**Kick-off memo: 1U redundant DC power system**

Our customers run network devices that each have one internal power supply. When that supply fails, everything behind the device goes down. They want a rack unit, fed from the mains, that takes over the DC load of a failed supply. It need not ride through a mains outage. We plan for 10,000 units a year.

**Devices**
- It backs up six devices, with one cable to each. Their own rails run at 54 V and 12 V, and they keep working down to 50 V and 11 V.
- It supplies at least 10 A on the higher rail and 27 A on the lower one, to a single device or shared among all six.
- Takeover causes no break. The load goes back when the device's own supply returns.

**Installation**
- Mains is 100 to 240 V, through a cord that fits an IEC 60320 C14 inlet.
- The rack is EIA-310, 19 inch. The unit takes one 44.45 mm space, with equipment directly above and below, and hangs from the front posts alone. The posts are 450 mm apart, with M6 holes 465.1 mm apart across and 31.75 mm apart in height.
- Depth is at most 400 mm, without plugs and cords.
- Mass is at most 6.5 kg. One person with a screwdriver swaps the unit from the front while the devices run on their own supplies.

**Use**
- It runs continuously at full load in air of 0 to 40 °C. Air enters at the front and leaves at the rear.
- Status and settings are available at the front without a laptop, and remotely through an RJ45 socket.
- A reset is worked with a pin, at under 3 N, and cannot be knocked by accident.
- Apart from the network socket, no front opening admits a 2.5 mm tool.
- It meets IEC 62368-1, so a test finger reaches nothing live or moving, and CISPR 32 class A.

# The design

**What the brief adds up to**

The two rails need about 10 × 52.4 = 524 W and 27 × 11.64 = 314 W. I size the converters at 645 W and 350 W, which also leaves power for cooling and control. Heat at full load is estimated at 105 W. For a 15 K rise, the air needed is 105 / (1.2 × 1005 × 15) = 0.0058 m³/s, or 5.8 l/s.

**Decisions**

1. **One converter for each rail.** The unit must wait just below the devices' own rails, at 52.4 V and 11.64 V (nominally 52 V and 11.5 V), so that no current flows until a device's rail sags. The lower rail leaves only 0.36 V for this. A single converter with two outputs can regulate only one of them closely, and the other drifts with load. Two converters hold both set points.

2. **Takeover by ideal diodes.** Each port has a shunt, a breaker and an ideal diode on each rail. The diode conducts when the device's rail falls, without waiting for software. A relay needs milliseconds: if a device holds 10 mF on its 12 V rail, 27 A pulls that down by 1 V in 0.37 ms.

3. **Six 16-way ports.** A contact carries 8.5 A with all loaded. Five contacts each way give 42.5 A at 12 V, and two each way give 17 A at 54 V. The last two are shorter, so they make last and break first, and tell the controller that a plug is in.

4. **Converters across the case, one behind the other.** Each board is 304 × 100 mm. Turned lengthwise and set side by side, they would put three heat sinks in series in each air lane. Across the case there are two. The port board sits behind them and the control board beside them, at the front right.

5. **Three 40 mm fans at the rear.** There is 41.7 mm between floor and cover, so 40 mm is the largest common frame that fits. One such fan passes 13.2 l/s in free air and might do the job, but its failure would stop the cooling. With one of three stopped, I estimate about 6 l/s, too near the 5.8 l/s needed to rely on until it is measured.

6. **Narrow slots, high-pressure fans.** The 2.5 mm tool limit leads to five slots of 74.3 × 1.5 mm, 557 mm² in all. At 5.8 l/s the air passes them at 10.4 m/s, a dynamic pressure of 65 Pa before any other loss. The fans are therefore an 800 Pa type.

7. **Films steer the air.** An insulating film under each converter folds up at the front as a dam, with windows at the heat sinks, transformer and bulk capacitors. A baffle closes the path beside the converters, except for a notch that passes the ribbon cable and a 12 × 6 mm window that cools the auxiliary supply on the port board. A mask closes the gaps round the ports.

8. **Closed-channel heat sinks.** The hottest sink takes 12 + 10 + 3 = 25 W. Its six channels have 0.024 m² of wall. At an assumed 30 W/m²K, it runs 35 K above the air in them.

9. **A steel box behind a moulded front.** Tray and cover are 1 mm galvanised steel DX51D, which contains interference and fire. A plain steel front would need separate parts for the air space, display seat and reset guide. One PC-ABS V0 panel forms all three. Its 5.5 mm deep hollow spreads the air from the slots over 125 hexagons in the tray, about 2000 mm².

10. **Separate 2 mm ears.** With 5.59 kg centred at mid-depth, 161 mm behind the posts, each lower rack screw pulls about 139 N. On a 10.35 mm lever, the lower half of the flange sees 99 MPa. Ears folded from the 1 mm case would see about four times that.

11. **Front controls.** A 1.3 inch touchscreen gives status and settings. A clear frame on its outermost pixels brings their light to the front as a border. The reset is a tactile switch behind a 2 mm hole.

**How each piece is made at 10,000 a year**

- Tray and cover: punched and folded, with one bend radius. The cover is painted outside; its inside and rear flanges stay bare zinc to bond to the tray.
- Ears: progressive die, one shape for both sides. The flange's back must stay bare zinc to bond to the rack, but the model still has the whole ear painted.
- Front panel and light guide (clear PC): injection moulded, with draft and no undercuts.
- Insulators, baffle, roof film and port mask: 0.4 mm PC V0 film, die-cut, and hot-folded where bent.
- Display pad: 4 mm foam, die-cut.
- Heat sinks: one extruded 6063 section, sawn to 100 and 60 mm, drilled and tapped.
- Circuit boards: FR4, reflowed and wave soldered.
- Bought: fans, display, connectors, magnetics, semiconductors, capacitors and fasteners.

**Order of assembly**

1. Press 12 clinch nuts, 27 standoffs and the earth stud into the tray.
2. Snap in the mains inlet and cord retainer; clamp the earth lug.
3. Bond the display, light guide and foam pad into the front panel. Push the panel onto the tray and drive six screws from inside.
4. Lower the port board, with its mask, and slide its ports through the rear wall. Slide the control board in under the tray's front ledge.
5. Stick in cable clips, insulators and baffle.
6. Screw the semiconductors to their sinks and the sinks to the converter boards, solder, and screw the boards down. Fit the fans and cables.
7. Stick the roof film into the cover, lower the cover straight on, screw it down, and add the ears.

**Check against the brief**

- Six devices, 10 A and 27 A: met by rating, at one port or shared. After 36 W for fans and control, the converters leave (645 − 36) / 52.4 = 11.6 A and 350 / 11.64 = 30 A.
- Voltage at the device: to be tested. The 12 V path, cable included, may have (11.64 − 11) / 27 = 24 mΩ.
- Takeover and return without a break: to be tested on every port. The 54 V channels have yet to run at their real voltage.
- Mains: to be measured at 100 V. At the brief's load, 838 W plus the estimated 105 W of heat draws 9.4 A, close to the 10 A limit. At the full 959 W that the converters leave for the devices it would draw 10.6 A, over the C14's 10 A rating by IEC but within the inlet's 15 A by UL and CSA. The controller therefore caps the devices' load at about 1000 − 105 = 895 W, still above the brief's 838 W; the measured current sets the final figure.
- Rack fit: met in size, at 43.7 mm high and 446.4 mm between the posts. Droop at the rear is to be measured, as only 0.75 mm separates stacked units.
- Hanging from the front posts alone: met for the unit's own weight. The ears see 99 MPa, and even DX52D, a softer grade than theirs, yields at 140 MPa or more.
- Depth: met, 331.9 mm over the ports, of 400 mm. The cord retainer's strap, which is drawn short and ends at 355.6 mm, wraps the cord and counts with it.
- Mass: met, 5.59 kg of 6.5 kg.
- Front swap: missed. Four rack screws release the unit to the front, but its mains and DC cables must first be unplugged at the rear. A question for the buyer: is that acceptable, or must the cables be long enough to come out with the unit and be unplugged in front of the rack?
- Air from front to rear: met by the layout. Full load at 40 °C is to be tested.
- Front display and RJ45 socket: met in hardware; remote management is to be tested.
- Reset: met, 1.6 N over 0.2 mm, where 3 N is the limit. The button lies 9.1 mm behind the front, so a knock can't reach it.
- 2.5 mm tool: met; the largest free front opening is the 2 mm reset hole.
- Test finger: met; the vents are 4.3 mm across flats, and the finger is 12 mm thick.
- Rest of IEC 62368-1, and CISPR 32: to be tested.

**Weak spots I accept or must watch**

- The boost transistor's gate and power loops share some inductance. At 100 V its loss may rise from 10 to 19 W, with the junction near 125 °C of 150 °C. Measure this on the first samples.
- The screen's border has no lamp of its own and goes dark with the display.
- The front panel's rounded edges are thicker than its 1 mm lip and may show slight sink marks.
- Through-hole pins that join their copper areas without thermal spokes may wet badly in the solder wave, and a poor joint can overheat at 27 A. The board layouts therefore give each power pin four spokes, 1.2 mm wide and 0.5 mm long. Even in 35 µm copper, the four together have 0.05 mΩ and lose 0.04 W at 27 A. As wide spokes also draw off heat, check on the first boards that solder fills the holes.
- The network transceiver's pin list needs checking against its data sheet before boards are ordered.

**Still open: rear plugs**

The buyer's answer on the rear plugs holds up the unit's release, since it sets the length of the cables, which share the 24 mΩ. If the cables must come out with the unit, their length, their wire size and the room for their slack behind it have to be worked out. The model doesn't have these longer cables.

design.py (build123d, millimetres) builds the pieces and their assembly, and ends with product, the parts list, where each made piece names the folder of its shop programs. Its other words: bodies: what moves as one, the first standing still; joins: how the copies of a body hold; joints: a tree, each at 0 in the pose drawn; stops: copies that meet at the end of a range; cables: drawn only; order: each copy with the way it comes from, and how far; show: about six seconds of the product at work; stands: false if it is held, hung or bolted down; mounted: what a wall, door or bench holds; in_place: wound, tied or threaded where it sits; yearly: how many are made in a year; spec: the ratings, loads, sizes and flows of such a product; tools: tool points with their payload. Part 1 of 2:

FILE: design.py
"""1U redundant DC power system: two mains converters back up six devices at 52 V and 11.5 V."""
from build123d import *


# Case: x = 0 is the middle, y = 0 the front face, z = 0 the underside
WIDTH, DEPTH, HEIGHT = 442.4, 325.6, 43.7
COVER_T, TRAY_T = 1, 1  # each is bent at a radius of its thickness
SKIRT_PLAY = 0.3  # between the cover and each side of the tray
TRAY_X, CEILING = WIDTH / 2 - COVER_T - SKIRT_PLAY, HEIGHT - COVER_T
SIDE_WALL_H, REAR_WALL_H = 41.6, CEILING - 0.3
WALL_Y, LEDGE_Y = 7.5, 17.5  # the tray's front wall folds back as a ledge, which holds the front panel and the cover flush
FLANGES, FLANGE_Z, RELIEF_W = [(-215, -175), (-45, 215)], 31, 1.2  # the cover's rear edge folds down on both sides of the fans
RELIEF_Y = DEPTH - TRAY_T - 2 * COVER_T - 0.4
REAR_SCREWS, REAR_HOLE, COLLAR_H = [(x, 36) for x in (-195, -38, 44, 126, 208)], 4, 1  # they draw the cover's front against the tray
COVER_SCREWS = [(162, 8), (297, 8)]  # y, z
COVER_HOLE, COVER_SINK, M3_CLEAR = 3.9, 5, 3.4
CLINCH = {3: (4.2, 6.3, 1.5), 4: (5.4, 7.9, 2)}  # self-clinching nuts: shank, body, height

# Ears: EIA-310 rack 19, 1U
PANEL_W, RACK_HOLES_X, RACK_HOLES_Z, RACK_SLOT = 482.6, 465.1, 31.75, (11.2, 6.4)
EAR_T, EAR_BEND, EAR_L, EAR_R, EAR_HOLE, EAR_SINK = 2, 1.6, 47, 2, 4.5, 7
EAR_W = (PANEL_W - WIDTH) / 2
EAR_HOLES = [(y, z) for y in (16, 41) for z in (-13, 13)]
EAR_SCREWS = [(y, HEIGHT / 2 + z) for y, z in EAR_HOLES]

# Front
PANEL_D, PANEL_EDGE, PANEL_DRAFT, SEAM = 12, 1.5, 0.5, 0.3  # its rim shows as a band along the top, ahead of the cover
COVER_Y = PANEL_D + SEAM
PANEL_WALL, RIB_T, ROOT_R, DRAFT = 2, 1.2, 0.6, 1
SLOT_L, SLOT_W, SLOT_PITCH, SLOT_COUNT, SLOT_X, SLOT_Z = 74.3, 1.5, 77.6, 5, -147.6, 39.7
SLOTS = [(SLOT_X + k * SLOT_PITCH, SLOT_Z) for k in range(SLOT_COUNT)]
PANEL_SCREWS = [(SLOT_X + (k - 0.5) * SLOT_PITCH, 27) for k in range(SLOT_COUNT + 1)]  # a rib with a boss at each end of a slot
BOSS_D, PILOT_D, PILOT_L, TUBE_D = 5.8, 2.3, 6.1, 4.4  # the tube leads a pin to the reset switch
VENT_AF, VENT_PITCH = 4.3, 5.3  # the steel is pierced with hexagons, behind the slots and at the fans
VENT_RISE = VENT_PITCH * 3 ** 0.5 / 2
INTAKE_ROWS = [(13, 35.5), (12, 35.5 - VENT_RISE)]  # holes, height
SCREEN_AT, GUIDE_W, GUIDE_WALL, GUIDE_R = (-204.7, HEIGHT / 2), 23.2, 1.2, 1.8
SCREEN_WINDOW, GATE_POCKET = GUIDE_W + 0.3, (1.2, 2.2, 4)  # the pocket, in the panel's back, takes the light guide's gate
MODULE, MODULE_DROP, PAD = (25.4, 29, 2.5), 1.5, (20, 16, 4)  # the pad is squeezed by a quarter
FLEX_AT, FLEX_WINDOW = (SCREEN_AT[0], SCREEN_AT[1] - 12), (7.5, 4)
JACK_X, JACK, JACK_SHELL, JACK_LIGHT, JACK_LIGHTS = 191.7, (16.4, 21.8, 13.5), 0.25, (3, 2, 1.8), [(-5.6, 0, 11.6), (5.6, 0, 11.6)]
JACK_CATCH, JACK_REACH = 2.4, 8.4  # IEC 60603-7 RJ45: from the face to the catch's back, and from there to the stop for the plug's nose
JACK_PEGS, JACK_PEG_D, JACK_TABS, JACK_TAB_HOLE = [(-5.72, 11), (5.72, 11)], 3.25, [(-7.75, 14.05), (7.75, 14.05)], 1.6
RESET_AT, RESET_D, RESET_STROKE = (206.5, 5.6), 2, 0.2
RESET_SWITCH, RESET_Y, RESET_CLEAR = (4.5, 2.6, 3.3), WALL_Y + 3.7, 3  # Alps SKRT, under the control board
FLEX_Y, CLIP, CLIP_GAP, CLIP_XS = 15, (12, 10, 1), 2, (-160, -50, 60)  # clips hold the display's flat cable on the floor

# Boards on pressed-in standoffs
BOARD_T, BOARD_Z, BOARD_HOLE, STANDOFF_D = 1.6, 7, 3.2, 4.2
BOARD_TOP, PIN_D, PIN_L, PIN_HOLE = BOARD_Z + BOARD_T, 1.5, 3, 1.8
JACK_AT, JACK_WINDOW = (JACK_X, BOARD_TOP + JACK[2] / 2), (JACK[0] + 0.8, JACK[2] + 0.8)
CONTROL, CONTROL_AT, TONGUE = (120, 80), (96, 5), 4  # a tongue carries the jack through the tray's front wall
CONTROL_HOLES = [(u, v) for u in (8, 112) for v in (24, 72)]
TONGUE_AT, TONGUE_WINDOW = (JACK_X, JACK_AT[1] - PIN_L / 2), (JACK_WINDOW[0], JACK_WINDOW[1] + PIN_L)
CONTROL_HEADER, CONTROL_FLEX = (36, 72), (6, FLEX_Y - CONTROL_AT[1])
DISTRIBUTION, DISTRIBUTION_AT = (259, 86), (-44, 238)
DISTRIBUTION_HOLES = [(u, 6) for u in (5, 85, 129, 253)] + [(u, 73) for u in (43, 127, 211)]
DISTRIBUTION_HEADER, FAN_HEADERS = (156, 7), [(18 + 14 * k, 6) for k in range(3)]
HARNESS_WAYS, HARNESS_PITCH = 26, 1.27
FEEDS = {12: [(115, 8), (99, 8)], 54: [(238, 8), (251, 22)]}  # plus, return
CONVERTER, CONVERTER_AT = (304, 100), {54: (-213, 22), 12: (-213, 128)}
CONVERTER_HOLES = [(u, v) for u in (5, 91, 202, 299) for v in (5, 95)]
MAINS_HEADER, MAINS_PITCH, OUTPUTS = (16, 8), 7.92, [(296, 40), (296, 60)]
FUSE_AT, FUSE_HOLE = (41.5, MAINS_HEADER[1]), 2.7  # the peg of a 5 x 20 fuse holder
BOARD_SCREWS = [(x + u, y + v) for (x, y), holes in [(DISTRIBUTION_AT, DISTRIBUTION_HOLES), (CONTROL_AT, CONTROL_HOLES),
                *[(at, CONVERTER_HOLES) for at in CONVERTER_AT.values()]] for u, v in holes]

# Large parts of a converter
SINK_W, SINK_H, SINK_SPINE, FIN_T, CHANNELS = 26, 30, 8.5, 1.2, 6  # an outer wall closes the channels, so the air stays between the fins
SINK_RELIEF = (2.5, 3)  # keeps the foot away from the semiconductors' pads
FIN_PITCH, CHANNEL_W = (SINK_H - FIN_T) / CHANNELS, SINK_W - SINK_SPINE - FIN_T
SINK_SEAT_Z, SINK_FOOT_X, SINK_TAP_L, SINK_DRILL_L = FIN_T / 2 + 4.5 * FIN_PITCH, (SINK_SPINE + SINK_RELIEF[0]) / 2, 8, 10
SINK_L, SINK_SEATS, SINK_FEET = 100, (-24, 0, 24), (-40, 40)
SHORT_L, SHORT_SEATS, SHORT_FEET = 60, (-12, 12), (-24, 24)
INPUT_SINK, SHORT_SINK, OUTPUT_SINK = (84, SINK_L / 2), (170.5, SHORT_L / 2), (250, SINK_L / 2)  # the middle of the face that takes the semiconductors
SINKS = [(INPUT_SINK, -1, SINK_FEET), (OUTPUT_SINK, 1, SINK_FEET), (SHORT_SINK, 1, SHORT_FEET)]  # with the side that the fins lie on
SINK_HOLES = [(u + side * SINK_FOOT_X, v + y) for (u, v), side, feet in SINKS for y in feet]
TO247, GBU, LEAD_X, LEAD_HOLE = (5, 16, 21), (3.6, 22, 20), 2.5, 1.5
TO247_LEADS, GBU_LEADS = [5.45 * k for k in (-1, 0, 1)], [5.08 * k for k in (-1.5, -0.5, 0.5, 1.5)]
DIODE_LEADS = TO247_LEADS[::2]
CHOKE, CHOKE_AT, CHOKE_PINS = (32, 32, 27), (112, 46), [(0, -14), (0, 14)]
TRANSFORMER, TRANSFORMER_AT = (42, 42, 28), (220, 50)
TRANSFORMER_PINS = [(-16, -9), (-16, 9), *[(16, y) for y in (-14, -9, -2.5, 2.5, 9, 14)]]
BULK_D, BULK_H, BULK_AT, BULK_PINS, BULK_HOLE = 25, 30, [(108, 14.5), (135, 14.5)], [(0, -5), (0, 5)], 2  # snap-in tags

# Rear
FAN_W, FAN_L, FAN_HOLES, FAN_BORE, FAN_HUB, FAN_HOLE, FAN_SCREW_HOLE = 40, 28, 32, 38, 21, 3.5, 4.5  # fan 40
FANS = [(-152 + 42 * k, 22.4) for k in range(3)]
FAN_SCREWS = [(x + i * FAN_HOLES / 2, z + j * FAN_HOLES / 2) for x, z in FANS for i in (-1, 1) for j in (-1, 1)]
VENT_ROWS = [(count, row * VENT_RISE) for row, count in enumerate((4, 7, 6, 7, 6, 7, 4), -3)]  # holes, height
INLET_AT, INLET_BODY, INLET_WINDOW, INLET_L = (-198, 19.5), (27, 19.4), (27.2, 19.6), 18
INLET_PINS = {"live": (-7, -2, 12), "neutral": (7, -2, 12), "earth": (0, 2, 15)}  # IEC 60320 C14, seen from outside: x, z, length
RETAINER_AT, RETAINER_HOLE = (-177.5, INLET_AT[1]), 4.8
EARTH_AT, EARTH_D = (-200, 262), 4
PORT, PORT_WAYS, PORT_WAY_PITCH, PORT_PITCH = (34.8, 16.8, 9.8), 8, 4.2, 42
PORT_XS, PORT_ROWS = [-22 + PORT_PITCH * k for k in range(6)], (-17.9, -23.4)
PORT_MOUTH_Y, PORT_RAMP = DEPTH + 6.3, (3.4, 3.4, 1.4)  # the plug's latch hooks behind the ramp outside the case
PORT_TAILS = [((k - (PORT_WAYS - 1) / 2) * PORT_WAY_PITCH, y) for y in PORT_ROWS for k in range(PORT_WAYS)]
PORT_PEGS, PORT_PEG_D = [(side * PORT_TAILS[0][0], PORT_ROWS[0] + 7.3) for side in (-1, 1)], 3
PORT_Z, PORT_PLAY = BOARD_TOP + PORT[2] / 2, 0.3
PORT_LAMPS, LAMP_HOLE = [(x + PORT_PITCH / 2, BOARD_TOP + 1) for x in PORT_XS], 2.5

# Films that insulate the converters and duct the air through them
FILM_T, FILM_BEND, FILM_H, FILM_HOLE = 0.4, 1, 41.2, 5
FILM_SIDE, FILM_FRONT, FILM_REAR = 2.8, 1, 4.4  # margins round a converter
DAM_LEFT = 0.3 - (TRAY_X - TRAY_T) - CONVERTER_AT[54][0]  # the front wall is a dam, and reaches the side of the tray
DAM_WINDOWS = [(u + side * (SINK_SPINE + CHANNEL_W / 2), CHANNEL_W, h) for ((u, _), side, _), h in zip(SINKS, (28, 28, 14))]  # middle, width, height
DAM_WINDOWS += [(TRANSFORMER_AT[0], 20, 14), ((BULK_AT[0][0] + BULK_AT[1][0]) / 2, 12, 14)]
DAM_Z, DAM_NOTCHES = BOARD_TOP - TRAY_T + SINK_H / 2, [(0.7, 6, 9), (OUTPUTS[0][0] + 2.5, 12, 8)]  # for the mains and DC wires
TIE_Z, TIE_HOLE, TIE_LOOP, TIE_STRAP = (30, 36.3), 3.2, 6.4, (2.5, 1)  # a tie holds the mains wires to each insulator's wall
ROOF_AT = (CONVERTER_AT[54][0] - FILM_SIDE, CONVERTER_AT[54][1] - FILM_FRONT)
ROOF = (CONVERTER[0] + 2 * FILM_SIDE, CONVERTER_AT[12][1] + CONVERTER[1] + FILM_REAR - ROOF_AT[1])
BAFFLE_AT = (ROOF_AT[0] + ROOF[0] + 0.3, 110)
BAFFLE_L, BAFFLE_FOOT, BAFFLE_NOTCH = TRAY_X - TRAY_T - 0.8 - BAFFLE_AT[0], 15, (35, 3)
BAFFLE_WINDOW, BAFFLE_WINDOW_AT = (12, 6), (160, 15)  # aims a jet of inlet air at the distribution board's auxiliary module
HARNESS_X = CONTROL_AT[0] + CONTROL_HEADER[0]
MASK_X, MASK_Z, MASK_PLAY = (-43, 213), (3, 24), 0.05  # the mask hugs the ports, and spreads the lamps' light

ON_FLOOR = (Align.CENTER, Align.CENTER, Align.MIN)
HANGING = (Align.CENTER, Align.CENTER, Align.MAX)
FROM_FRONT = (Align.CENTER, Align.MIN, Align.MIN)
FRONT, REAR = Plane.XZ, Plane.XZ.offset(-DEPTH)


def folded(plane, middle_line, thickness, radius):
    """The section of a bent sheet."""
    with BuildSketch(plane) as section:
        with BuildLine():
            FilletPolyline(middle_line, radius=radius + thickness / 2)
        trace(line_width=thickness)
    return section.sketch


def side_places(x, points):
    """Places on both sides of the case, with z pointing outward."""
    return [Pos(side * x, y, z) * Rot(0, side * 90, 0) for side in (-1, 1) for y, z in points]


def port_window(play):
    """The outline of a port with its ramp, about the port's middle."""
    w, h, ramp = PORT[0] / 2 + play, PORT[2] / 2 + play, PORT_RAMP[0] / 2 + play
    right = [(w, -h), (w, h), (ramp, h), (ramp, h + PORT_RAMP[2])]
    return right + [(-x, z) for x, z in right[::-1]]


def vent_row(count, places):
    with BuildSketch() as row:
        with Locations(places), GridLocations(VENT_PITCH, 0, count, 1):
            RegularPolygon(VENT_AF / 2, 6, major_radius=False, rotation=90)
    return row.sketch


def case_section(y, inset, radius):
    """The outline of the case at y, drawn in by the inset; it faces the front."""
    with BuildSketch(FRONT.offset(-y)) as section:
        with Locations((0, HEIGHT / 2)):
            RectangleRounded(WIDTH - 2 * inset, HEIGHT - 2 * inset, radius)
    return section.sketch


def behind_panel(reach=50):
    """All that lies behind the front panel's rim, which steps forward at the bottom to meet the tray's floor."""
    with BuildPart() as behind:
        with BuildSketch(Plane.YZ):
            Polygon((WALL_Y, -reach), (reach, -reach), (reach, HEIGHT + reach), (PANEL_D, HEIGHT + reach), (PANEL_D, 2 * PANEL_WALL),
                    (WALL_Y, PANEL_WALL), align=None)
        extrude(amount=WIDTH / 2 + reach, both=True)
    return behind.part


def panel_body():
    with BuildPart() as body:
        extrude(case_section(PANEL_D, 0, 2 * COVER_T), PANEL_D, taper=PANEL_DRAFT)
        fillet(body.edges().group_by(Axis.Y)[0], PANEL_EDGE)
    return body.part


def make_front_panel():
    """A moulded cap. Its lip laps the tray, and its hollow spreads the air from the slots over the vents in the steel behind."""
    back, depth = FRONT.offset(-WALL_Y), WALL_Y - PANEL_WALL
    with BuildPart() as hollow:
        extrude(case_section(WALL_Y, PANEL_WALL, 1), depth, taper=PANEL_DRAFT)
        fillet(hollow.edges().group_by(Axis.Y)[0], ROOT_R)
        with BuildSketch(back):
            with Locations([(x, HEIGHT / 2) for x, _ in PANEL_SCREWS]):
                Rectangle(RIB_T - 0.1, HEIGHT)
        extrude(amount=depth, taper=-PANEL_DRAFT, mode=Mode.SUBTRACT)
        for d, places in ((BOSS_D, PANEL_SCREWS), (TUBE_D, [RESET_AT])):
            with Locations(back), Locations(places):
                Cone(d / 2 - 0.1, d / 2, depth, align=ON_FLOOR, mode=Mode.SUBTRACT)
    with BuildPart() as panel:
        add(panel_body())
        extrude(case_section(WALL_Y, COVER_T, COVER_T), WALL_Y - PANEL_D, taper=-PANEL_DRAFT, mode=Mode.SUBTRACT)
        add([behind_panel(), hollow.part], mode=Mode.SUBTRACT)
        with Locations(back), Locations(PANEL_SCREWS):
            Cylinder(PILOT_D / 2, PILOT_L, align=ON_FLOOR, mode=Mode.SUBTRACT)
        with BuildSketch(FRONT):
            with Locations(SLOTS):
                Rectangle(SLOT_L, SLOT_W)
            with Locations(SCREEN_AT):
                RectangleRounded(SCREEN_WINDOW, SCREEN_WINDOW, GUIDE_R)
            with Locations(JACK_AT):
                Rectangle(*JACK_WINDOW)
        extrude(amount=-PANEL_WALL, mode=Mode.SUBTRACT)
        with Locations((SCREEN_AT[0] + SCREEN_WINDOW / 2, PANEL_WALL, SCREEN_AT[1])):
            Box(*GATE_POCKET, mode=Mode.SUBTRACT)
        with Locations(FRONT), Locations(RESET_AT):
            Hole(RESET_D / 2, WALL_Y)
    return panel.part


def make_cover():
    t = COVER_T
    x, z, rear = WIDTH / 2 - t / 2, HEIGHT - t / 2, DEPTH - TRAY_T - t / 2
    with BuildPart() as cover:
        extrude(folded(REAR, [(-x, 0), (-x, z), (x, z), (x, 0)], t, t), DEPTH - COVER_Y, dir=(0, -1, 0))
        for left, right in FLANGES:
            with Locations(((left + right) / 2, RELIEF_Y, CEILING)):
                Box(right - left + 2 * RELIEF_W, DEPTH - RELIEF_Y, t, align=FROM_FRONT, mode=Mode.SUBTRACT)
            extrude(folded(Plane.YZ.offset(left), [(RELIEF_Y, z), (rear, z), (rear, FLANGE_Z)], t, t), right - left, dir=(1, 0, 0))
        with Locations(REAR.offset(TRAY_T)), Locations(REAR_SCREWS):  # collars, tapped M3
            Cylinder((3 + t) / 2, t + COLLAR_H, align=ON_FLOOR)
            Hole(1.5, t + COLLAR_H)
        with Locations(side_places(WIDTH / 2, COVER_SCREWS)):
            CounterSinkHole(COVER_HOLE / 2, COVER_SINK / 2, t, 90)
        with Locations(side_places(WIDTH / 2, EAR_SCREWS)):
            Hole(EAR_HOLE / 2, t)
        with Locations([(0, y, z) for y, z in EAR_SCREWS[:2]]):  # under the ears, the front holes are open to the edge
            Box(WIDTH, EAR_HOLE, EAR_HOLE, align=(Align.CENTER, Align.MAX, Align.CENTER), mode=Mode.SUBTRACT)
    return cover.part


def make_tray():
    t = TRAY_T
    x, front, rear, floor, ledge = TRAY_X - t / 2, WALL_Y + t / 2, DEPTH - t / 2, t / 2, CEILING - t / 2
    with BuildPart() as tray:
        extrude(folded(REAR.offset(2 * t), [(-x, SIDE_WALL_H), (-x, floor), (x, floor), (x, SIDE_WALL_H)], t, t),
                DEPTH - WALL_Y - 4 * t, dir=(0, -1, 0))
        extrude(folded(Plane.YZ, [(LEDGE_Y, ledge), (front, ledge), (front, floor), (rear, floor), (rear, REAR_WALL_H)], t, t),
                TRAY_X - 2 * t, both=True)
        for y, height in ((front, CEILING - 2 * t), (rear, REAR_WALL_H)):  # wings close the corners
            with Locations((0, y, 2 * t)):
                Box(2 * TRAY_X, t, height - 2 * t, align=ON_FLOOR)
        with BuildSketch(FRONT.offset(-WALL_Y)):
            for count, z in INTAKE_ROWS:
                add(vent_row(count, [(x, z) for x, _ in SLOTS]))
            with Locations(FLEX_AT):
                RectangleRounded(*FLEX_WINDOW, 1)
            with Locations(TONGUE_AT):
                Rectangle(*TONGUE_WINDOW)
            for d, points in ((RESET_CLEAR, [RESET_AT]), (M3_CLEAR, PANEL_SCREWS)):
                with Locations(points):
                    Circle(d / 2)
        extrude(amount=-t, mode=Mode.SUBTRACT)
        with BuildSketch(REAR):
            with Locations(INLET_AT):
                Rectangle(*INLET_WINDOW)
            for count, rise in VENT_ROWS:
                add(vent_row(count, [(x, z + rise) for x, z in FANS]))
            with Locations([(x, PORT_Z) for x in PORT_XS]):
                Polygon(port_window(PORT_PLAY), align=None)
            for d, points in ((FAN_SCREW_HOLE, FAN_SCREWS), (LAMP_HOLE, PORT_LAMPS), (REAR_HOLE, REAR_SCREWS), (RETAINER_HOLE, [RETAINER_AT])):
                with Locations(points):
                    Circle(d / 2)
        extrude(amount=t, mode=Mode.SUBTRACT)
        for size, points in ((4, EAR_SCREWS), (3, COVER_SCREWS)):
            with Locations(side_places(TRAY_X, points)):
                Hole(CLINCH[size][0] / 2, t)
        with Locations(BOARD_SCREWS):
            Hole(STANDOFF_D / 2, t)
        with Locations(EARTH_AT):
            Hole(EARTH_D / 2, t)
    return tray.part


def make_ear():
    """The right ear; turned over, it is the left one."""
    t = EAR_T
    with BuildPart() as ear:
        extrude(folded(Plane.XY, [(t / 2, EAR_L), (t / 2, t / 2), (EAR_W, t / 2)], t, EAR_BEND), HEIGHT / 2, both=True)
        fillet(ear.edges().filter_by(Axis.Y).group_by(Axis.X)[-1] + ear.edges().filter_by(Axis.X).group_by(Axis.Y)[-1], EAR_R)
        with BuildSketch(FRONT):
            with Locations(((RACK_HOLES_X - WIDTH) / 2, 0)), GridLocations(0, RACK_HOLES_Z, 1, 2):
                SlotOverall(*RACK_SLOT)
        extrude(amount=-t, mode=Mode.SUBTRACT)
        with Locations(Plane.YZ.offset(t)), Locations(EAR_HOLES):
            CounterSinkHole(EAR_HOLE / 2, EAR_SINK / 2, t, 90)
    return ear.part


def make_light_guide():
    """The lit border of the screen: it is bonded on the display's outermost rows of pixels, and brings their light to the front."""
    with BuildPart() as guide:
        with BuildSketch():
            RectangleRounded(GUIDE_W, GUIDE_W, GUIDE_R)
        extrude(amount=PANEL_WALL, taper=DRAFT)
        with BuildSketch():
            RectangleRounded(GUIDE_W - 2 * GUIDE_WALL, GUIDE_W - 2 * GUIDE_WALL, GUIDE_R - GUIDE_WALL)
        extrude(amount=PANEL_WALL, taper=-DRAFT, mode=Mode.SUBTRACT)
    return guide.part

def make_display_pad():  # backs the display against a finger
    with BuildPart() as pad:
        with BuildSketch():
            RectangleRounded(*PAD[:2], 1)
        extrude(amount=PAD[2])
    return pad.part

def make_insulator():
    t, root = FILM_T, FILM_T + FILM_BEND
    left, right, front, rear = -FILM_SIDE, CONVERTER[0] + FILM_SIDE, -FILM_FRONT, CONVERTER[1] + FILM_REAR
    with BuildPart() as film:
        sides = [(left + t / 2, FILM_H), (left + t / 2, t / 2), (right - t / 2, t / 2), (right - t / 2, FILM_H)]
        extrude(folded(Plane.XZ.offset(-rear), sides, t, FILM_BEND), rear - front - root, dir=(0, -1, 0))
        extrude(folded(Plane.YZ.offset(left + root), [(front + t / 2, FILM_H), (front + t / 2, t / 2), (rear, t / 2)], t, FILM_BEND),
                right - left - 2 * root, dir=(1, 0, 0))
        with Locations((DAM_LEFT, front, root)):
            Box(right - DAM_LEFT, t, FILM_H - root, align=Align.MIN)
        with BuildSketch(FRONT.offset(FILM_FRONT)):
            for u, w, h in DAM_WINDOWS:
                with Locations((u, DAM_Z)):
                    Rectangle(w, h)
            for u, w, h in DAM_NOTCHES:
                with Locations((u, FILM_H - h / 2)):
                    Rectangle(w, h)
        extrude(amount=-t, mode=Mode.SUBTRACT)
        with Locations(CONVERTER_HOLES):
            Hole(FILM_HOLE / 2, t)
        with Locations(Plane.YZ.offset(left)), Locations([(CONVERTER[1] / 2, z) for z in TIE_Z]):
            Hole(TIE_HOLE / 2, t)
    return film.part


def make_roof_film():  # lies between the converters and the cover, which a hand can press down onto them
    with BuildPart() as film:
        Box(*ROOF, FILM_T, align=Align.MIN)
    return film.part


def make_air_baffle():
    t = FILM_T
    with BuildPart() as baffle:
        extrude(folded(Plane.YZ, [(t / 2, FILM_H), (t / 2, t / 2), (BAFFLE_FOOT, t / 2)], t, FILM_BEND), BAFFLE_L, dir=(1, 0, 0))
        with BuildSketch(FRONT):
            with Locations((HARNESS_X - BAFFLE_AT[0], FILM_H)):
                Rectangle(*BAFFLE_NOTCH, align=(Align.CENTER, Align.MAX))  # for the ribbon cable
            with Locations((BAFFLE_WINDOW_AT[0] - BAFFLE_AT[0], BAFFLE_WINDOW_AT[1] - TRAY_T)):
                Rectangle(*BAFFLE_WINDOW)
        extrude(amount=-t, mode=Mode.SUBTRACT)
    return baffle.part


def make_port_mask():  # keeps the fans from drawing air in round the ports
    with BuildPart() as mask:
        with BuildSketch():
            with Locations((MASK_X[0], MASK_Z[0])):
                Rectangle(MASK_X[1] - MASK_X[0], MASK_Z[1] - MASK_Z[0], align=Align.MIN)
            with Locations([(x, PORT_Z) for x in PORT_XS]):
                Polygon(port_window(MASK_PLAY), align=None, mode=Mode.SUBTRACT)
        extrude(amount=FILM_T)
    return mask.part


def sink_section():
    with BuildSketch() as section:
        Rectangle(SINK_W, SINK_H, align=(Align.MAX, Align.MIN))
        RectangleRounded(2 * SINK_RELIEF[0], 2 * SINK_RELIEF[1], 0.5, mode=Mode.SUBTRACT)
        fillet(section.vertices().group_by(Axis.X)[0] + section.vertices().group_by(Axis.X)[-1], 0.5)
        with Locations((-SINK_SPINE - CHANNEL_W / 2, SINK_H / 2)), GridLocations(0, FIN_PITCH, 1, CHANNELS):
            RectangleRounded(CHANNEL_W, FIN_PITCH - FIN_T, 0.5, mode=Mode.SUBTRACT)
    return section.sketch


def make_heat_sink(length=SINK_L, seats=SINK_SEATS, feet=SINK_FEET):
    with BuildPart() as sink:
        extrude(Plane.XZ * sink_section(), length / 2, both=True)
        with Locations(Plane.YZ), Locations([(y, SINK_SEAT_Z) for y in seats]):
            Hole(1.5, SINK_SPINE)
        with Locations([(-SINK_FOOT_X, y) for y in feet]):
            Hole(1.5, SINK_TAP_L)
            Hole(1.25, SINK_DRILL_L)
    return sink.part


def make_short_heat_sink():
    return make_heat_sink(SHORT_L, SHORT_SEATS, SHORT_FEET)


def bare_board(outline, *drillings):
    with BuildPart() as board:
        extrude(outline, BOARD_T)
        for d, places in drillings:
            with Locations(places):
                Hole(d / 2)
    return board.part


def about(origins, pattern):
    return [(u + x, v + y) for u, v in origins for x, y in pattern]


def make_converter_board():
    leads = [(INPUT_SINK[0] + LEAD_X, INPUT_SINK[1] + seat + y) for seat, row in zip(SINK_SEATS, (DIODE_LEADS, TO247_LEADS, GBU_LEADS)) for y in row]
    leads += [(u - LEAD_X, v + seat + y) for (u, v), seats in ((OUTPUT_SINK, SINK_SEATS[::2]), (SHORT_SINK, SHORT_SEATS))
              for seat in seats for y in TO247_LEADS]
    pins = about([CHOKE_AT], CHOKE_PINS) + about([TRANSFORMER_AT], TRANSFORMER_PINS)
    return bare_board(Rectangle(*CONVERTER, align=Align.MIN), (BOARD_HOLE, CONVERTER_HOLES + SINK_HOLES), (LEAD_HOLE, leads), (PIN_HOLE, pins),
                      (BULK_HOLE, about(BULK_AT, BULK_PINS)), (FUSE_HOLE, [FUSE_AT]))


def make_distribution_board():
    ports = [(x - DISTRIBUTION_AT[0], PORT_MOUTH_Y - DISTRIBUTION_AT[1]) for x in PORT_XS]
    return bare_board(Rectangle(*DISTRIBUTION, align=Align.MIN), (BOARD_HOLE, DISTRIBUTION_HOLES), (PORT_PEG_D, about(ports, PORT_PEGS)),
                      (PIN_HOLE, about(ports, PORT_TAILS)))


def make_control_board():
    jack = [(JACK_X - CONTROL_AT[0], -CONTROL_AT[1])]
    with BuildSketch() as outline:
        with Locations((0, TONGUE)):
            Rectangle(CONTROL[0], CONTROL[1] - TONGUE, align=Align.MIN)
        with Locations((jack[0][0], 0)):
            Rectangle(JACK[0], TONGUE, align=(Align.CENTER, Align.MIN))
        fillet(outline.vertices().group_by(Axis.Y)[1].sort_by(Axis.X)[1:3], 1)
    return bare_board(outline.sketch, (BOARD_HOLE, CONTROL_HOLES), (JACK_PEG_D, about(jack, JACK_PEGS)), (JACK_TAB_HOLE, about(jack, JACK_TABS)))


# Bought parts
def make_touchscreen():
    glass = GUIDE_W - 2 * GUIDE_WALL - 0.2
    with BuildPart() as screen:
        with BuildSketch():
            with Locations((0, -MODULE_DROP)):
                RectangleRounded(*MODULE[:2], 1)
        extrude(amount=-MODULE[2])
        chamfer(screen.edges().group_by(Axis.Z)[0], 0.6)
        with BuildSketch():
            RectangleRounded(glass, glass, 0.5)
        extrude(amount=PANEL_WALL)
    return screen.part


def jack_mouth():
    """IEC 60603-7 RJ45, latch uppermost."""
    with BuildSketch(FRONT) as mouth:
        with Locations((0, 2.2)):
            for width, height in ((11.9, 6.85), (6.3, 8.5), (4.1, 10.3)):
                Rectangle(width, height, align=(Align.CENTER, Align.MIN))
    return mouth.sketch


def make_jack():
    w, l, h = JACK
    with BuildPart() as jack:
        with Locations((0, JACK_SHELL, 0)):
            Box(w - 2 * JACK_SHELL, l - 2 * JACK_SHELL, h - JACK_SHELL, align=FROM_FRONT)
        extrude(jack_mouth(), JACK_CATCH + JACK_REACH, dir=(0, 1, 0), mode=Mode.SUBTRACT)
        with Locations((0, JACK_CATCH, 9)):
            Box(6.3, JACK_REACH, 3.5, align=FROM_FRONT, mode=Mode.SUBTRACT)  # behind the catch
        with Locations(JACK_LIGHTS):
            Box(*JACK_LIGHT, align=(Align.CENTER, Align.MIN, Align.CENTER), mode=Mode.SUBTRACT)
        with Locations(JACK_PEGS):
            Cylinder(JACK_PEG_D / 2 - 0.1, PIN_L, align=HANGING)
    return jack.part


def make_jack_shield():
    with BuildPart() as shield:
        Box(*JACK, align=FROM_FRONT)
        offset(amount=-JACK_SHELL, openings=shield.faces().sort_by(Axis.Z)[0])
        with BuildSketch(FRONT):
            with Locations((0, 1.6)):
                Rectangle(13, 8.4, align=(Align.CENTER, Align.MIN))
                Rectangle(6.8, 11.2, align=(Align.CENTER, Align.MIN))
            with Locations([(x, z) for x, _, z in JACK_LIGHTS]):
                Rectangle(JACK_LIGHT[0], JACK_LIGHT[2])
        extrude(amount=-JACK_SHELL, mode=Mode.SUBTRACT)
        with Locations((0, JACK_TABS[0][1])), GridLocations(JACK[0] - JACK_SHELL, 0, 2, 1):
            Box(JACK_SHELL, 1, PIN_L, align=HANGING)
    return shield.part


def make_link_light():
    with BuildPart() as light:
        Box(*JACK_LIGHT, align=(Align.CENTER, Align.MIN, Align.CENTER))
    return light.part


def make_reset_switch():
    with BuildPart() as switch:
        Box(*RESET_SWITCH)
        with Locations((0, -RESET_SWITCH[1] / 2, 0)):
            Box(2.1, 1, 1.3, align=(Align.CENTER, Align.MIN, Align.CENTER), mode=Mode.SUBTRACT)
    return switch.part


def make_reset_button():
    with BuildPart() as button:
        with Locations((0, 1 - RESET_STROKE - RESET_SWITCH[1] / 2, 0)):
            Box(2, 1.6, 1.2, align=(Align.CENTER, Align.MAX, Align.CENTER))
    return button.part


def make_dc_port():
    """Two rows at 4.2 pitch; three square-cornered ways key the plug, whose latch hooks behind the ramp."""
    w, l, h = PORT
    ways = GridLocations(PORT_WAY_PITCH, PORT_WAY_PITCH, PORT_WAYS, 2).locations
    sense = ways[10:12]  # these contacts make last and break first
    with BuildPart() as port:
        Box(w, l, h, align=(Align.CENTER, Align.MAX, Align.MIN))
        with BuildSketch(FRONT.shift_origin((0, 0, h / 2))):
            with Locations(ways):
                RectangleRounded(3.7, 3.7, 1)
            with Locations(ways[0], ways[3], ways[-2]):
                Rectangle(3.7, 3.7)
        extrude(amount=10, mode=Mode.SUBTRACT)
        for group, length in ((sense, 5), ([way for way in ways if way not in sense], 7.5)):
            with BuildSketch(FRONT.shift_origin((0, 0, h / 2)).offset(10)):
                with Locations(group):
                    Rectangle(1.1, 1.1)
            extrude(amount=-length)
        with BuildSketch(Plane.YZ):
            Polygon((0, h), (-PORT_RAMP[1], h + PORT_RAMP[2]), (-PORT_RAMP[1], h), align=None)
        extrude(amount=PORT_RAMP[0] / 2, both=True)
        with Locations(PORT_PEGS):
            Cylinder(PORT_PEG_D / 2 - 0.1, PIN_L, align=HANGING)
        for y, z in zip(PORT_ROWS, ((h - PORT_WAY_PITCH) / 2, (h + PORT_WAY_PITCH) / 2)):  # the contacts' tails
            with Locations((0, y, z)), GridLocations(PORT_WAY_PITCH, 0, PORT_WAYS, 1):
                Box(1.1, 1.1, z + PIN_L, align=HANGING)
                Box(1.1, -y - l, 1.1, align=(Align.CENTER, Align.MIN, Align.MAX))
    return port.part


def make_mains_inlet():
    """IEC 60320 C14; z points out of the wall."""
    w, h = INLET_BODY
    with BuildPart() as inlet:
        with BuildSketch():
            RectangleRounded(w + 3.5, h + 3.5, 2)
        extrude(amount=2)
        Box(w, h, INLET_L, align=HANGING)
        with BuildSketch(Plane.XY.offset(2)) as recess:
            Rectangle(24.25, 16.3)
            chamfer(recess.vertices().group_by(Axis.Y)[-1], 4.5)
        extrude(amount=-INLET_L, mode=Mode.SUBTRACT)
        for x, y, length in INLET_PINS.values():
            with Locations((x, y, 2 - INLET_L)):
                Box(2, 4, length, align=ON_FLOOR)
                Box(0.8, 6.3, 11, align=HANGING)
        with BuildSketch(Plane.YZ):  # barbs that snap behind the wall
            Polygon((h / 2, -TRAY_T), (h / 2, -6), (h / 2 + 0.5, -TRAY_T), align=None)
            mirror(about=Plane.YZ)
        extrude(amount=4, both=True)
    return inlet.part


def make_cord_retainer():
    with BuildPart() as retainer:
        Cylinder(4, 2, align=ON_FLOOR)
        Box(1.2, 5, 30, align=ON_FLOOR)
        Cylinder(RETAINER_HOLE / 2 - 0.1, TRAY_T, align=HANGING)
        with Locations((0, 0, -TRAY_T)):  # the barb
            Cone(1.5, RETAINER_HOLE / 2 + 0.5, 5, align=HANGING)
    return retainer.part


def make_fan_frame():
    """z runs from the outlet into the case."""
    with BuildPart() as frame:
        with BuildSketch():
            RectangleRounded(FAN_W, FAN_W, 3)
            Circle(FAN_BORE / 2, mode=Mode.SUBTRACT)
            with GridLocations(FAN_HOLES, FAN_HOLES, 2, 2):
                Circle(FAN_HOLE / 2, mode=Mode.SUBTRACT)
        extrude(amount=FAN_L)
        Cylinder(FAN_HUB / 2, 6, align=ON_FLOOR)
        with PolarLocations(FAN_BORE / 4 + 0.2, 4):
            Box(FAN_BORE / 2, 1.2, 6, align=ON_FLOOR)
        Cylinder(1.45, FAN_L - 6, align=ON_FLOOR)
    return frame.part


def make_fan_rotor():
    with BuildPart() as rotor:
        with Locations((0, 0, 7)):
            Cylinder(FAN_HUB / 2, FAN_L - 8, align=ON_FLOOR)
        with Locations((0, 0, FAN_L / 2 + 3)), PolarLocations(13, 5):
            Box(9, 1, 18, rotation=(35, 0, 0))
        Cylinder(1.5, FAN_L - 5.9, align=ON_FLOOR, mode=Mode.SUBTRACT)
    return rotor.part


def make_semiconductor(size, leads):
    """Stands on the board with its back at x = 0."""
    t, w, h = size
    top = SINK_SEAT_Z + 6
    with BuildPart() as case:
        with Locations((t / 2, 0, top)):
            Box(t, w, h, align=HANGING)
        with Locations([(LEAD_X, y, -PIN_L) for y in leads]):
            Box(0.6, 1.2, top - h + PIN_L, align=ON_FLOOR)
        with Locations(Plane.YZ), Locations((0, SINK_SEAT_Z)):
            Hole(1.7)
    return case.part


def make_wound_part(size, pins):
    """A ferrite core round its winding, on a bobbin's base."""
    l, w, h = size
    with BuildPart() as wound:
        Box(l, w, 3, align=ON_FLOOR)
        Box(0.6 * l, w, h, align=ON_FLOOR)
        Cylinder(0.45 * l, h - 4, align=ON_FLOOR)
        with Locations(pins):
            Cylinder(PIN_D / 2, PIN_L, align=HANGING)
    return wound.part


def make_bulk_capacitor():
    with BuildPart() as can:
        Cylinder(BULK_D / 2, BULK_H, align=ON_FLOOR)
        fillet(can.edges().sort_by(Axis.Z)[-1], 1)
        with Locations(BULK_PINS):
            Cylinder(PIN_D / 2, PIN_L, align=HANGING)
    return can.part


def make_screw(d, length, head_d, head_h, sunk=False):
    top = 0 if sunk else head_h
    with BuildPart() as screw:
        Cylinder(d / 2, length, align=HANGING)
        if sunk:
            Cone(head_d / 2 - head_h, head_d / 2, head_h, align=HANGING)
        else:
            Cylinder(head_d / 2, head_h, align=ON_FLOOR)
            fillet(screw.edges().sort_by(Axis.Z)[-1], head_h / 2)
        with BuildSketch(Plane.XZ):
            Polygon((-0.45 * d, top), (0, top - 0.55 * d), (0.45 * d, top), align=None)
        wing = extrude(amount=0.1 * d, both=True, mode=Mode.SUBTRACT)
        add(wing, rotation=(0, 0, 90), mode=Mode.SUBTRACT)
    return screw.part


def make_ring(outer, bore, height):
    with BuildPart() as ring:
        Cylinder(outer / 2, height, align=ON_FLOOR)
        if bore:
            Hole(bore / 2)
    return ring.part


def make_clinch_nut(d):
    shank, body, height = CLINCH[d]
    with BuildPart() as nut:
        Cylinder(body / 2, height, align=ON_FLOOR)
        Cylinder(shank / 2, 0.9, align=HANGING)
        Hole(d / 2)
    return nut.part


def make_cable_tie():
    w, t = TIE_STRAP
    with BuildPart() as tie:
        with BuildSketch(FRONT):
            Rectangle(TIE_LOOP, TIE_Z[1] - TIE_Z[0] - t, align=Align.MIN)
            offset(amount=t)
            Rectangle(TIE_LOOP, TIE_Z[1] - TIE_Z[0] - t, align=Align.MIN, mode=Mode.SUBTRACT)
        extrude(amount=w / 2, both=True)
    return tie.part


def make_cable_clip():
    l, w, t = CLIP
    with BuildPart() as clip:
        Box(l, w, CLIP_GAP + 2 * t, align=ON_FLOOR)
        with Locations((0, -t, t)):  # open toward the front
            Box(l, w, CLIP_GAP, align=ON_FLOOR, mode=Mode.SUBTRACT)
    return clip.part


def make_earth_lug():
    with BuildPart() as lug:
        Cylinder(4, 0.8, align=ON_FLOOR)
        Box(4, 14, 0.8, align=FROM_FRONT)
        with Locations((0, 11, 2)):
            Cylinder(2, 6, rotation=(90, 0, 0))
        Hole(2.15)
    return lug.part


def make_nut():
    with BuildPart() as nut:
        with BuildSketch():
            RegularPolygon(3.5, 6, major_radius=False)
        extrude(amount=3.2)
        Cylinder(3.3, 5, align=ON_FLOOR)  # the collar with its nylon ring
        Hole(2)
    return nut.part


if __name__ == "__main__":
    ear, insulator, sink, converter = make_ear(), make_insulator(), make_heat_sink(), make_converter_board()
    port, frame, rotor, link_light = make_dc_port(), make_fan_frame(), make_fan_rotor(), make_link_light()
    bridge, to247 = make_semiconductor(GBU, GBU_LEADS), make_semiconductor(TO247, TO247_LEADS)
    diode, bulk = make_semiconductor(TO247, DIODE_LEADS), make_bulk_capacitor()
    choke, transformer = make_wound_part(CHOKE, CHOKE_PINS), make_wound_part(TRANSFORMER, TRANSFORMER_PINS)
    standoff, panel_screw = make_ring(STANDOFF_D, 3, BOARD_Z), make_screw(2.9, 6.5, 5.5, 2.4)
    m3x5, m3x8, m3x10, fan_screw = *[make_screw(3, length, 5.6, 2.4) for length in (5, 8, 10)], make_screw(4.2, 9.5, 8, 3.4)
    cover_screw, ear_screw = make_screw(3, 5, COVER_SINK, 0.7, True), make_screw(4, 6, EAR_SINK, 1.5, True)
    m3_nut, m4_nut, tie, clip, short_sink = make_clinch_nut(3), make_clinch_nut(4), make_cable_tie(), make_cable_clip(), make_short_heat_sink()

    facing_front, facing_rear = Rot(90, 0, 0), Rot(90, 0, 0) * Rot(0, 180, 0)
    inward = Pos(0, 0, -TRAY_T) * Rot(180, 0, 0)
    screen_at = Pos(SCREEN_AT[0], PANEL_WALL, SCREEN_AT[1]) * facing_front
    jack_at, reset_at = Pos(JACK_X, 0, BOARD_TOP), Pos(RESET_AT[0], RESET_Y, BOARD_Z - RESET_SWITCH[2] / 2)
    fans_at = [Pos(x, DEPTH - TRAY_T, z) * facing_front for x, z in FANS]
    decks = [Pos(*at, BOARD_TOP) for at in CONVERTER_AT.values()]
    sinks_at = [deck * at for deck in decks for at in (Pos(*INPUT_SINK), Pos(*OUTPUT_SINK) * Rot(0, 0, 180))]
    diode_seats, transistor_seats, bridge_seats = [[at * Pos(0, y) for at in sinks_at[::2]] for y in SINK_SEATS]
    rectifier_seats = [at * Pos(0, y) for at in sinks_at[1::2] for y in SINK_SEATS[::2]]
    short_sinks_at = [deck * Pos(*SHORT_SINK) * Rot(0, 0, 180) for deck in decks]
    half_bridge_seats = [at * Pos(0, y) for at in short_sinks_at for y in SHORT_SEATS]
    clamped = [(at, TO247) for at in diode_seats + transistor_seats + rectifier_seats + half_bridge_seats] + [(at, GBU) for at in bridge_seats]

    assembly = Compound(children=[
        Location() * make_tray(),  # Tray-1
        Location() * make_cover(),  # Cover-1
        Location() * make_front_panel(),  # Front panel-1

        *[Pos(x, WALL_Y + TRAY_T, z) * facing_rear * panel_screw for x, z in PANEL_SCREWS],  # Panel screw

        *[Pos(0, 0, HEIGHT / 2) * Rot(0, turn, 0) * Pos(WIDTH / 2, 0, 0) * ear for turn in (180, 0)],  # Ear
        *[at * cover_screw for at in side_places(WIDTH / 2, COVER_SCREWS)],  # Cover screw
        *[Pos(x, DEPTH, z) * facing_rear * m3x5 for x, z in REAR_SCREWS],  # Rear screw
        *[at * ear_screw for at in side_places(WIDTH / 2 + EAR_T, EAR_SCREWS)],  # Ear screw
        *[at * inward * m3_nut for at in side_places(TRAY_X, COVER_SCREWS)],  # Cover nut
        *[at * inward * m4_nut for at in side_places(TRAY_X, EAR_SCREWS)],  # Ear nut
        *[Pos(x, y, 0) * standoff for x, y in BOARD_SCREWS],  # Standoff
        *[Pos(x, y, BOARD_TOP) * m3x5 for x, y in BOARD_SCREWS],  # Board screw
        screen_at * make_touchscreen(),  # Touchscreen-1
        screen_at * make_light_guide(),  # Light guide-1
        screen_at * Pos(0, 0, -MODULE[2] - PAD[2]) * make_display_pad(),  # Display pad-1
        *[Pos(x, FLEX_Y, TRAY_T) * clip for x in CLIP_XS],  # Cable clip
        Pos(*CONTROL_AT, BOARD_Z) * make_control_board(),  # Control board-1
        jack_at * make_jack(),  # Network jack-1
        jack_at * make_jack_shield(),  # Jack shield-1
        *[jack_at * Pos(at) * link_light for at in JACK_LIGHTS],  # Link LED
        reset_at * make_reset_switch(),  # Reset switch-1
        reset_at * make_reset_button(),  # Reset button-1
        Pos(*DISTRIBUTION_AT, BOARD_Z) * make_distribution_board(),  # Distribution board-1
        *[Pos(x, PORT_MOUTH_Y, BOARD_TOP) * port for x in PORT_XS],  # DC port
        Pos(0, DEPTH - TRAY_T, 0) * facing_front * make_port_mask(),  # Port mask-1
        *[Pos(*at, TRAY_T) * insulator for at in CONVERTER_AT.values()],  # Insulator
        *[Pos(x - FILM_SIDE, y + CONVERTER[1] / 2, TRAY_T + TIE_Z[0] + TIE_STRAP[1] / 2) * tie for x, y in CONVERTER_AT.values()],  # Cable tie
        Pos(*ROOF_AT, CEILING - FILM_T) * make_roof_film(),  # Roof film-1
        Pos(*BAFFLE_AT, TRAY_T) * make_air_baffle(),  # Air baffle-1
        Pos(*CONVERTER_AT[54], BOARD_Z) * converter,  # 54 V converter board-1
        Pos(*CONVERTER_AT[12], BOARD_Z) * converter,  # 12 V converter board-1
        *[at * sink for at in sinks_at],  # Heat sink
        *[at * short_sink for at in short_sinks_at],  # Short heat sink
        *[deck * Pos(u, v, -BOARD_T) * Rot(180, 0, 0) * m3x8 for deck in decks for u, v in SINK_HOLES],  # Sink screw
        *[at * bridge for at in bridge_seats],  # Bridge rectifier
        *[at * to247 for at in transistor_seats],  # Boost transistor
        *[at * diode for at in diode_seats],  # Boost diode
        *[at * to247 for at in half_bridge_seats],  # Half-bridge transistor
        *[at * to247 for at in rectifier_seats[:2]],  # 54 V rectifier
        *[at * to247 for at in rectifier_seats[2:]],  # 12 V rectifier
        *[at * Pos(case[0], 0, SINK_SEAT_Z) * Rot(0, 90, 0) * m3x10 for at, case in clamped],  # Semiconductor screw
        *[deck * Pos(*CHOKE_AT) * choke for deck in decks],  # Boost choke
        *[deck * Pos(*at) * bulk for deck in decks for at in BULK_AT],  # Bulk capacitor
        decks[0] * Pos(*TRANSFORMER_AT) * transformer,  # 54 V transformer-1
        decks[1] * Pos(*TRANSFORMER_AT) * transformer,  # 12 V transformer-1
        *[at * frame for at in fans_at],  # Fan
        *[at * rotor for at in fans_at],  # Fan rotor
        *[Pos(x, DEPTH, z) * facing_rear * fan_screw for x, z in FAN_SCREWS],  # Fan screw
        Pos(INLET_AT[0], DEPTH, INLET_AT[1]) * facing_rear * make_mains_inlet(),  # Mains inlet-1
        Pos(RETAINER_AT[0], DEPTH, RETAINER_AT[1]) * facing_rear * make_cord_retainer(),  # Cord retainer-1
        Pos(*EARTH_AT, 0) * make_ring(EARTH_D, 0, 12),  # Earth stud-1
        Pos(*EARTH_AT, TRAY_T) * make_ring(8, 4.3, 0.8),  # Toothed washer-1
        Pos(*EARTH_AT, TRAY_T + 0.8) * make_earth_lug(),  # Earth lug-1
        Pos(*EARTH_AT, TRAY_T + 1.6) * make_nut(),  # Earth nut-1
    ])


def copies(name, *numbers):
    return [f"{name}-{k}" for k in numbers]


def every(name, count):
    return copies(name, *range(1, count + 1))


def made(folder, material, finish, **more):
    return {"folder": folder, "material": material, "finish": finish, **more}


def bought(name, material, finish, grams, **more):
    return {"bought": name, "material": material, "finish": finish, "grams": grams, **more}


def thread(d, pitch, start, end):
    return {"male": True, "d": d, "pitch": pitch, "from": start, "to": end}


def put(names, way=(0, 0, 1), travel=50):
    return {"put": names, "from": way, "travel": travel}


def on_board(at, point, height):
    return at[0] + point[0], at[1] + point[1], BOARD_TOP + height


def cable(d, finish, *points):
    return {"d": d, "finish": finish, "through": [["case", at, way] for at, way in points]}


UP, DOWN, LEFT, RIGHT, FORE, AFT = (0, 0, 1), (0, 0, -1), (-1, 0, 0), (1, 0, 0), (0, -1, 0), (0, 1, 0)
SILVER, FAN_NAME, SWITCH_NAME = "#c6c7ca paint", "fan 40 x 28 12 V 11 W 28 CFM 800 Pa", "side-push tactile switch 4.5 x 3.4, 1.6 N"
JACK_NAME = "RJ45 jack, gigabit, shielded, with magnetics and two LEDs"
TABS = {pole: (INLET_AT[0] - x, DEPTH - INLET_L - 9, INLET_AT[1] + z) for pole, (x, z, _) in INLET_PINS.items()}
joins, converter_steps = [], []
cables = []

for k, (volts, at) in enumerate(CONVERTER_AT.items()):
    n, board = k + 1, f"{volts} V converter board-1"
    input_side = [f"Boost diode-{n}", f"Boost transistor-{n}", f"Bridge rectifier-{n}"]
    output_side, half_bridge = every(f"{volts} V rectifier", 2), copies("Half-bridge transistor", 2 * n - 1, 2 * n)
    standing = [f"Boost choke-{n}", f"{volts} V transformer-1", *copies("Bulk capacitor", 2 * n - 1, 2 * n)]
    joins += [[part, board, "solder"] for part in input_side + half_bridge + output_side + standing]
    joins += [[part, board, "glue"] for part in standing]  # silicone
    joins += [[f"Insulator-{n}", "Tray-1", "glue"], [f"Cable tie-{n}", f"Insulator-{n}", "tie"]]
    fitted = [(f"Heat sink-{2 * n - 1}", input_side, RIGHT, (n, n + 2, n + 12)), (f"Heat sink-{2 * n}", output_side, LEFT, (2 * n + 3, 2 * n + 4)),
              (f"Short heat sink-{n}", half_bridge, LEFT, (2 * n + 7, 2 * n + 8))]
    converter_steps += [
        *[{"group": f"fitted {name}", "steps": [put([name]), put(parts, way, 20), put(copies("Semiconductor screw", *screws), way, 20)]}
          for name, parts, way, screws in fitted],
        {"group": f"converter {n}", "steps": [put([board]), *[put([f"@fitted {name}"]) for name, *_ in fitted],
                                              put(copies("Sink screw", *range(6 * n - 5, 6 * n + 1)), DOWN, 20), put(standing)]},
        put([f"@converter {n}"])]
    for j, (pole, colour) in enumerate((("neutral", "blue"), ("live", "brown"))):  # AWG 16, along the left wall; both converters' wires share a crimp at the inlet
        x, y, z = on_board(at, (MAINS_HEADER[0] + j * MAINS_PITCH, MAINS_HEADER[1]), 10)
        lane, level = at[0] - 0.7 + 2.7 * j, TRAY_T + TIE_Z[1] - 1.8 - 2.7 * k
        cables.append(cable(2.6, f"{colour} plastic", (TABS[pole], FORE), ((lane, 250, level), FORE), ((lane, y + 30, level), FORE),
                            ((x, y + 4, 30), (0, -1, -1)), ((x, y, z), DOWN)))
    for j, colour in enumerate(("red" if volts == 54 else "yellow", "black")):  # 4 mm2 at 54 V, 10 mm2 at 12 V; angled lugs keep their bends wide
        (x, y, z), feed = on_board(at, OUTPUTS[j], 10), on_board(DISTRIBUTION_AT, FEEDS[volts][j], 10)
        lane = x + 5.5 - 6 * j
        if volts == 54:  # through the dam's notch, and over the ribbon
            onward = [((lane, y + 35, 37), AFT), ((lane, 225, 37), AFT), ((feed[0] - 30, feed[1], 37), RIGHT), (feed, (1, 0, -2))]
        else:
            onward = [((lane, 212 - 2 * j, 29 - 3 * j), AFT), (feed, (-3, 3 - j, -2))]
        cables.append(cable(4 if volts == 54 else 5.5, f"{colour} plastic", ((x, y, z), (1 - j, 3, 2)), *onward))

cables += [
    cable(2.6, "green-yellow plastic", (TABS["earth"], FORE), ((EARTH_AT[0], EARTH_AT[1] + 14, TRAY_T + 2.8), FORE)),
    cable(2, "white plastic", *[((FLEX_AT[0], y, FLEX_AT[1]), AFT) for y in (PANEL_WALL + MODULE[2], WALL_Y + 2 * TRAY_T)],  # 12 cores at 0.5 pitch
          *[((x, FLEX_Y, TRAY_T + CLIP[2] + CLIP_GAP / 2), RIGHT) for x in (CLIP_XS[0] - CLIP[0], CLIP_XS[-1] + CLIP[0])],
          (on_board(CONTROL_AT, CONTROL_FLEX, 1), RIGHT))]
for k in range(HARNESS_WAYS):  # the ribbon: supply, two buses to the port switches, sense contacts, lamps and fans
    x = (k - (HARNESS_WAYS - 1) / 2) * HARNESS_PITCH
    start, end = [on_board(at, (u + x, v), 9) for at, (u, v) in ((CONTROL_AT, CONTROL_HEADER), (DISTRIBUTION_AT, DISTRIBUTION_HEADER))]
    cables.append(cable(1.2, "grey plastic", (start, UP), ((HARNESS_X + x, BAFFLE_AT[1], TRAY_T + FILM_H - BAFFLE_NOTCH[1] + 0.8), AFT),
                        ((end[0], end[1] - 15, 25), AFT), (end, DOWN)))
for (x, z), (u, v) in zip(FANS, FAN_HEADERS):
    for j, colour in enumerate(("black", "red", "yellow", "blue")):  # return, 12 V, speed signal, speed control
        end = on_board(DISTRIBUTION_AT, (u + 2.54 * (j - 1.5), v), 8)
        cables.append(cable(1.2, f"{colour} plastic", ((x + 19.5, DEPTH - TRAY_T - FAN_L, z + 1.5 * j), FORE),
                            ((end[0] - 8, end[1] + 12, 26), (1, -1, 0)), (end, DOWN)))

product = {
    "name": "1U redundant DC power system",
    "yearly": 10000,
    "pieces": {
        "Tray": made("tray", "galvanised steel DX51D", "zinc steel"),
        "Cover": made("cover", "galvanised steel DX51D", SILVER, inside="zinc steel"),
        "Front panel": made("front_panel", "PC-ABS V0", SILVER),
        "Ear": made("ear", "galvanised steel DX51D", SILVER),
        "Light guide": made("light_guide", "PC", "#2b8fe8 plastic"),  # clear, and lit blue by the display
        "Display pad": made("display_pad", "foam", "black foam"),
        "Insulator": made("insulator", "PC V0", "black plastic"),
        "Roof film": made("roof_film", "PC V0", "white plastic"),
        "Air baffle": made("air_baffle", "PC V0", "black plastic"),
        "Port mask": made("port_mask", "PC V0", "white plastic"),
        "Heat sink": made("heat_sink", "aluminium 6063-T6", "aluminium"),
        "Short heat sink": made("short_heat_sink", "aluminium 6063-T6", "aluminium"),
        "54 V converter board": made("converter_54v", "FR4", "green plastic"),
        "12 V converter board": made("converter_12v", "FR4", "green plastic"),
        "Distribution board": made("distribution_board", "FR4", "green plastic"),
        "Control board": made("control_board", "FR4", "green plastic"),
        "Touchscreen": bought("1.3 inch colour touch display module 3.3 V 0.2 W with a 12-way flat cable socket", "glass", "black plastic", 6),
        "Network jack": bought(JACK_NAME, "PBT-GF30 V0", "black plastic", 5),
        "Jack shield": bought(JACK_NAME, "brass C260", "nickel", 2),
        "Link LED": bought(JACK_NAME, "PC", "clear", 0.1),
        "Reset switch": bought(SWITCH_NAME, "PA6-GF30 V0", "black plastic", 0.2),
        "Reset button": bought(SWITCH_NAME, "PA6-GF30 V0", "black plastic", 0.01),
        "DC port": bought("high-current power header 2 x 8, 4.2 pitch, right angle, long shroud, 8.5 A a contact with all loaded",
                          "PA6 V0", "black plastic", 12),
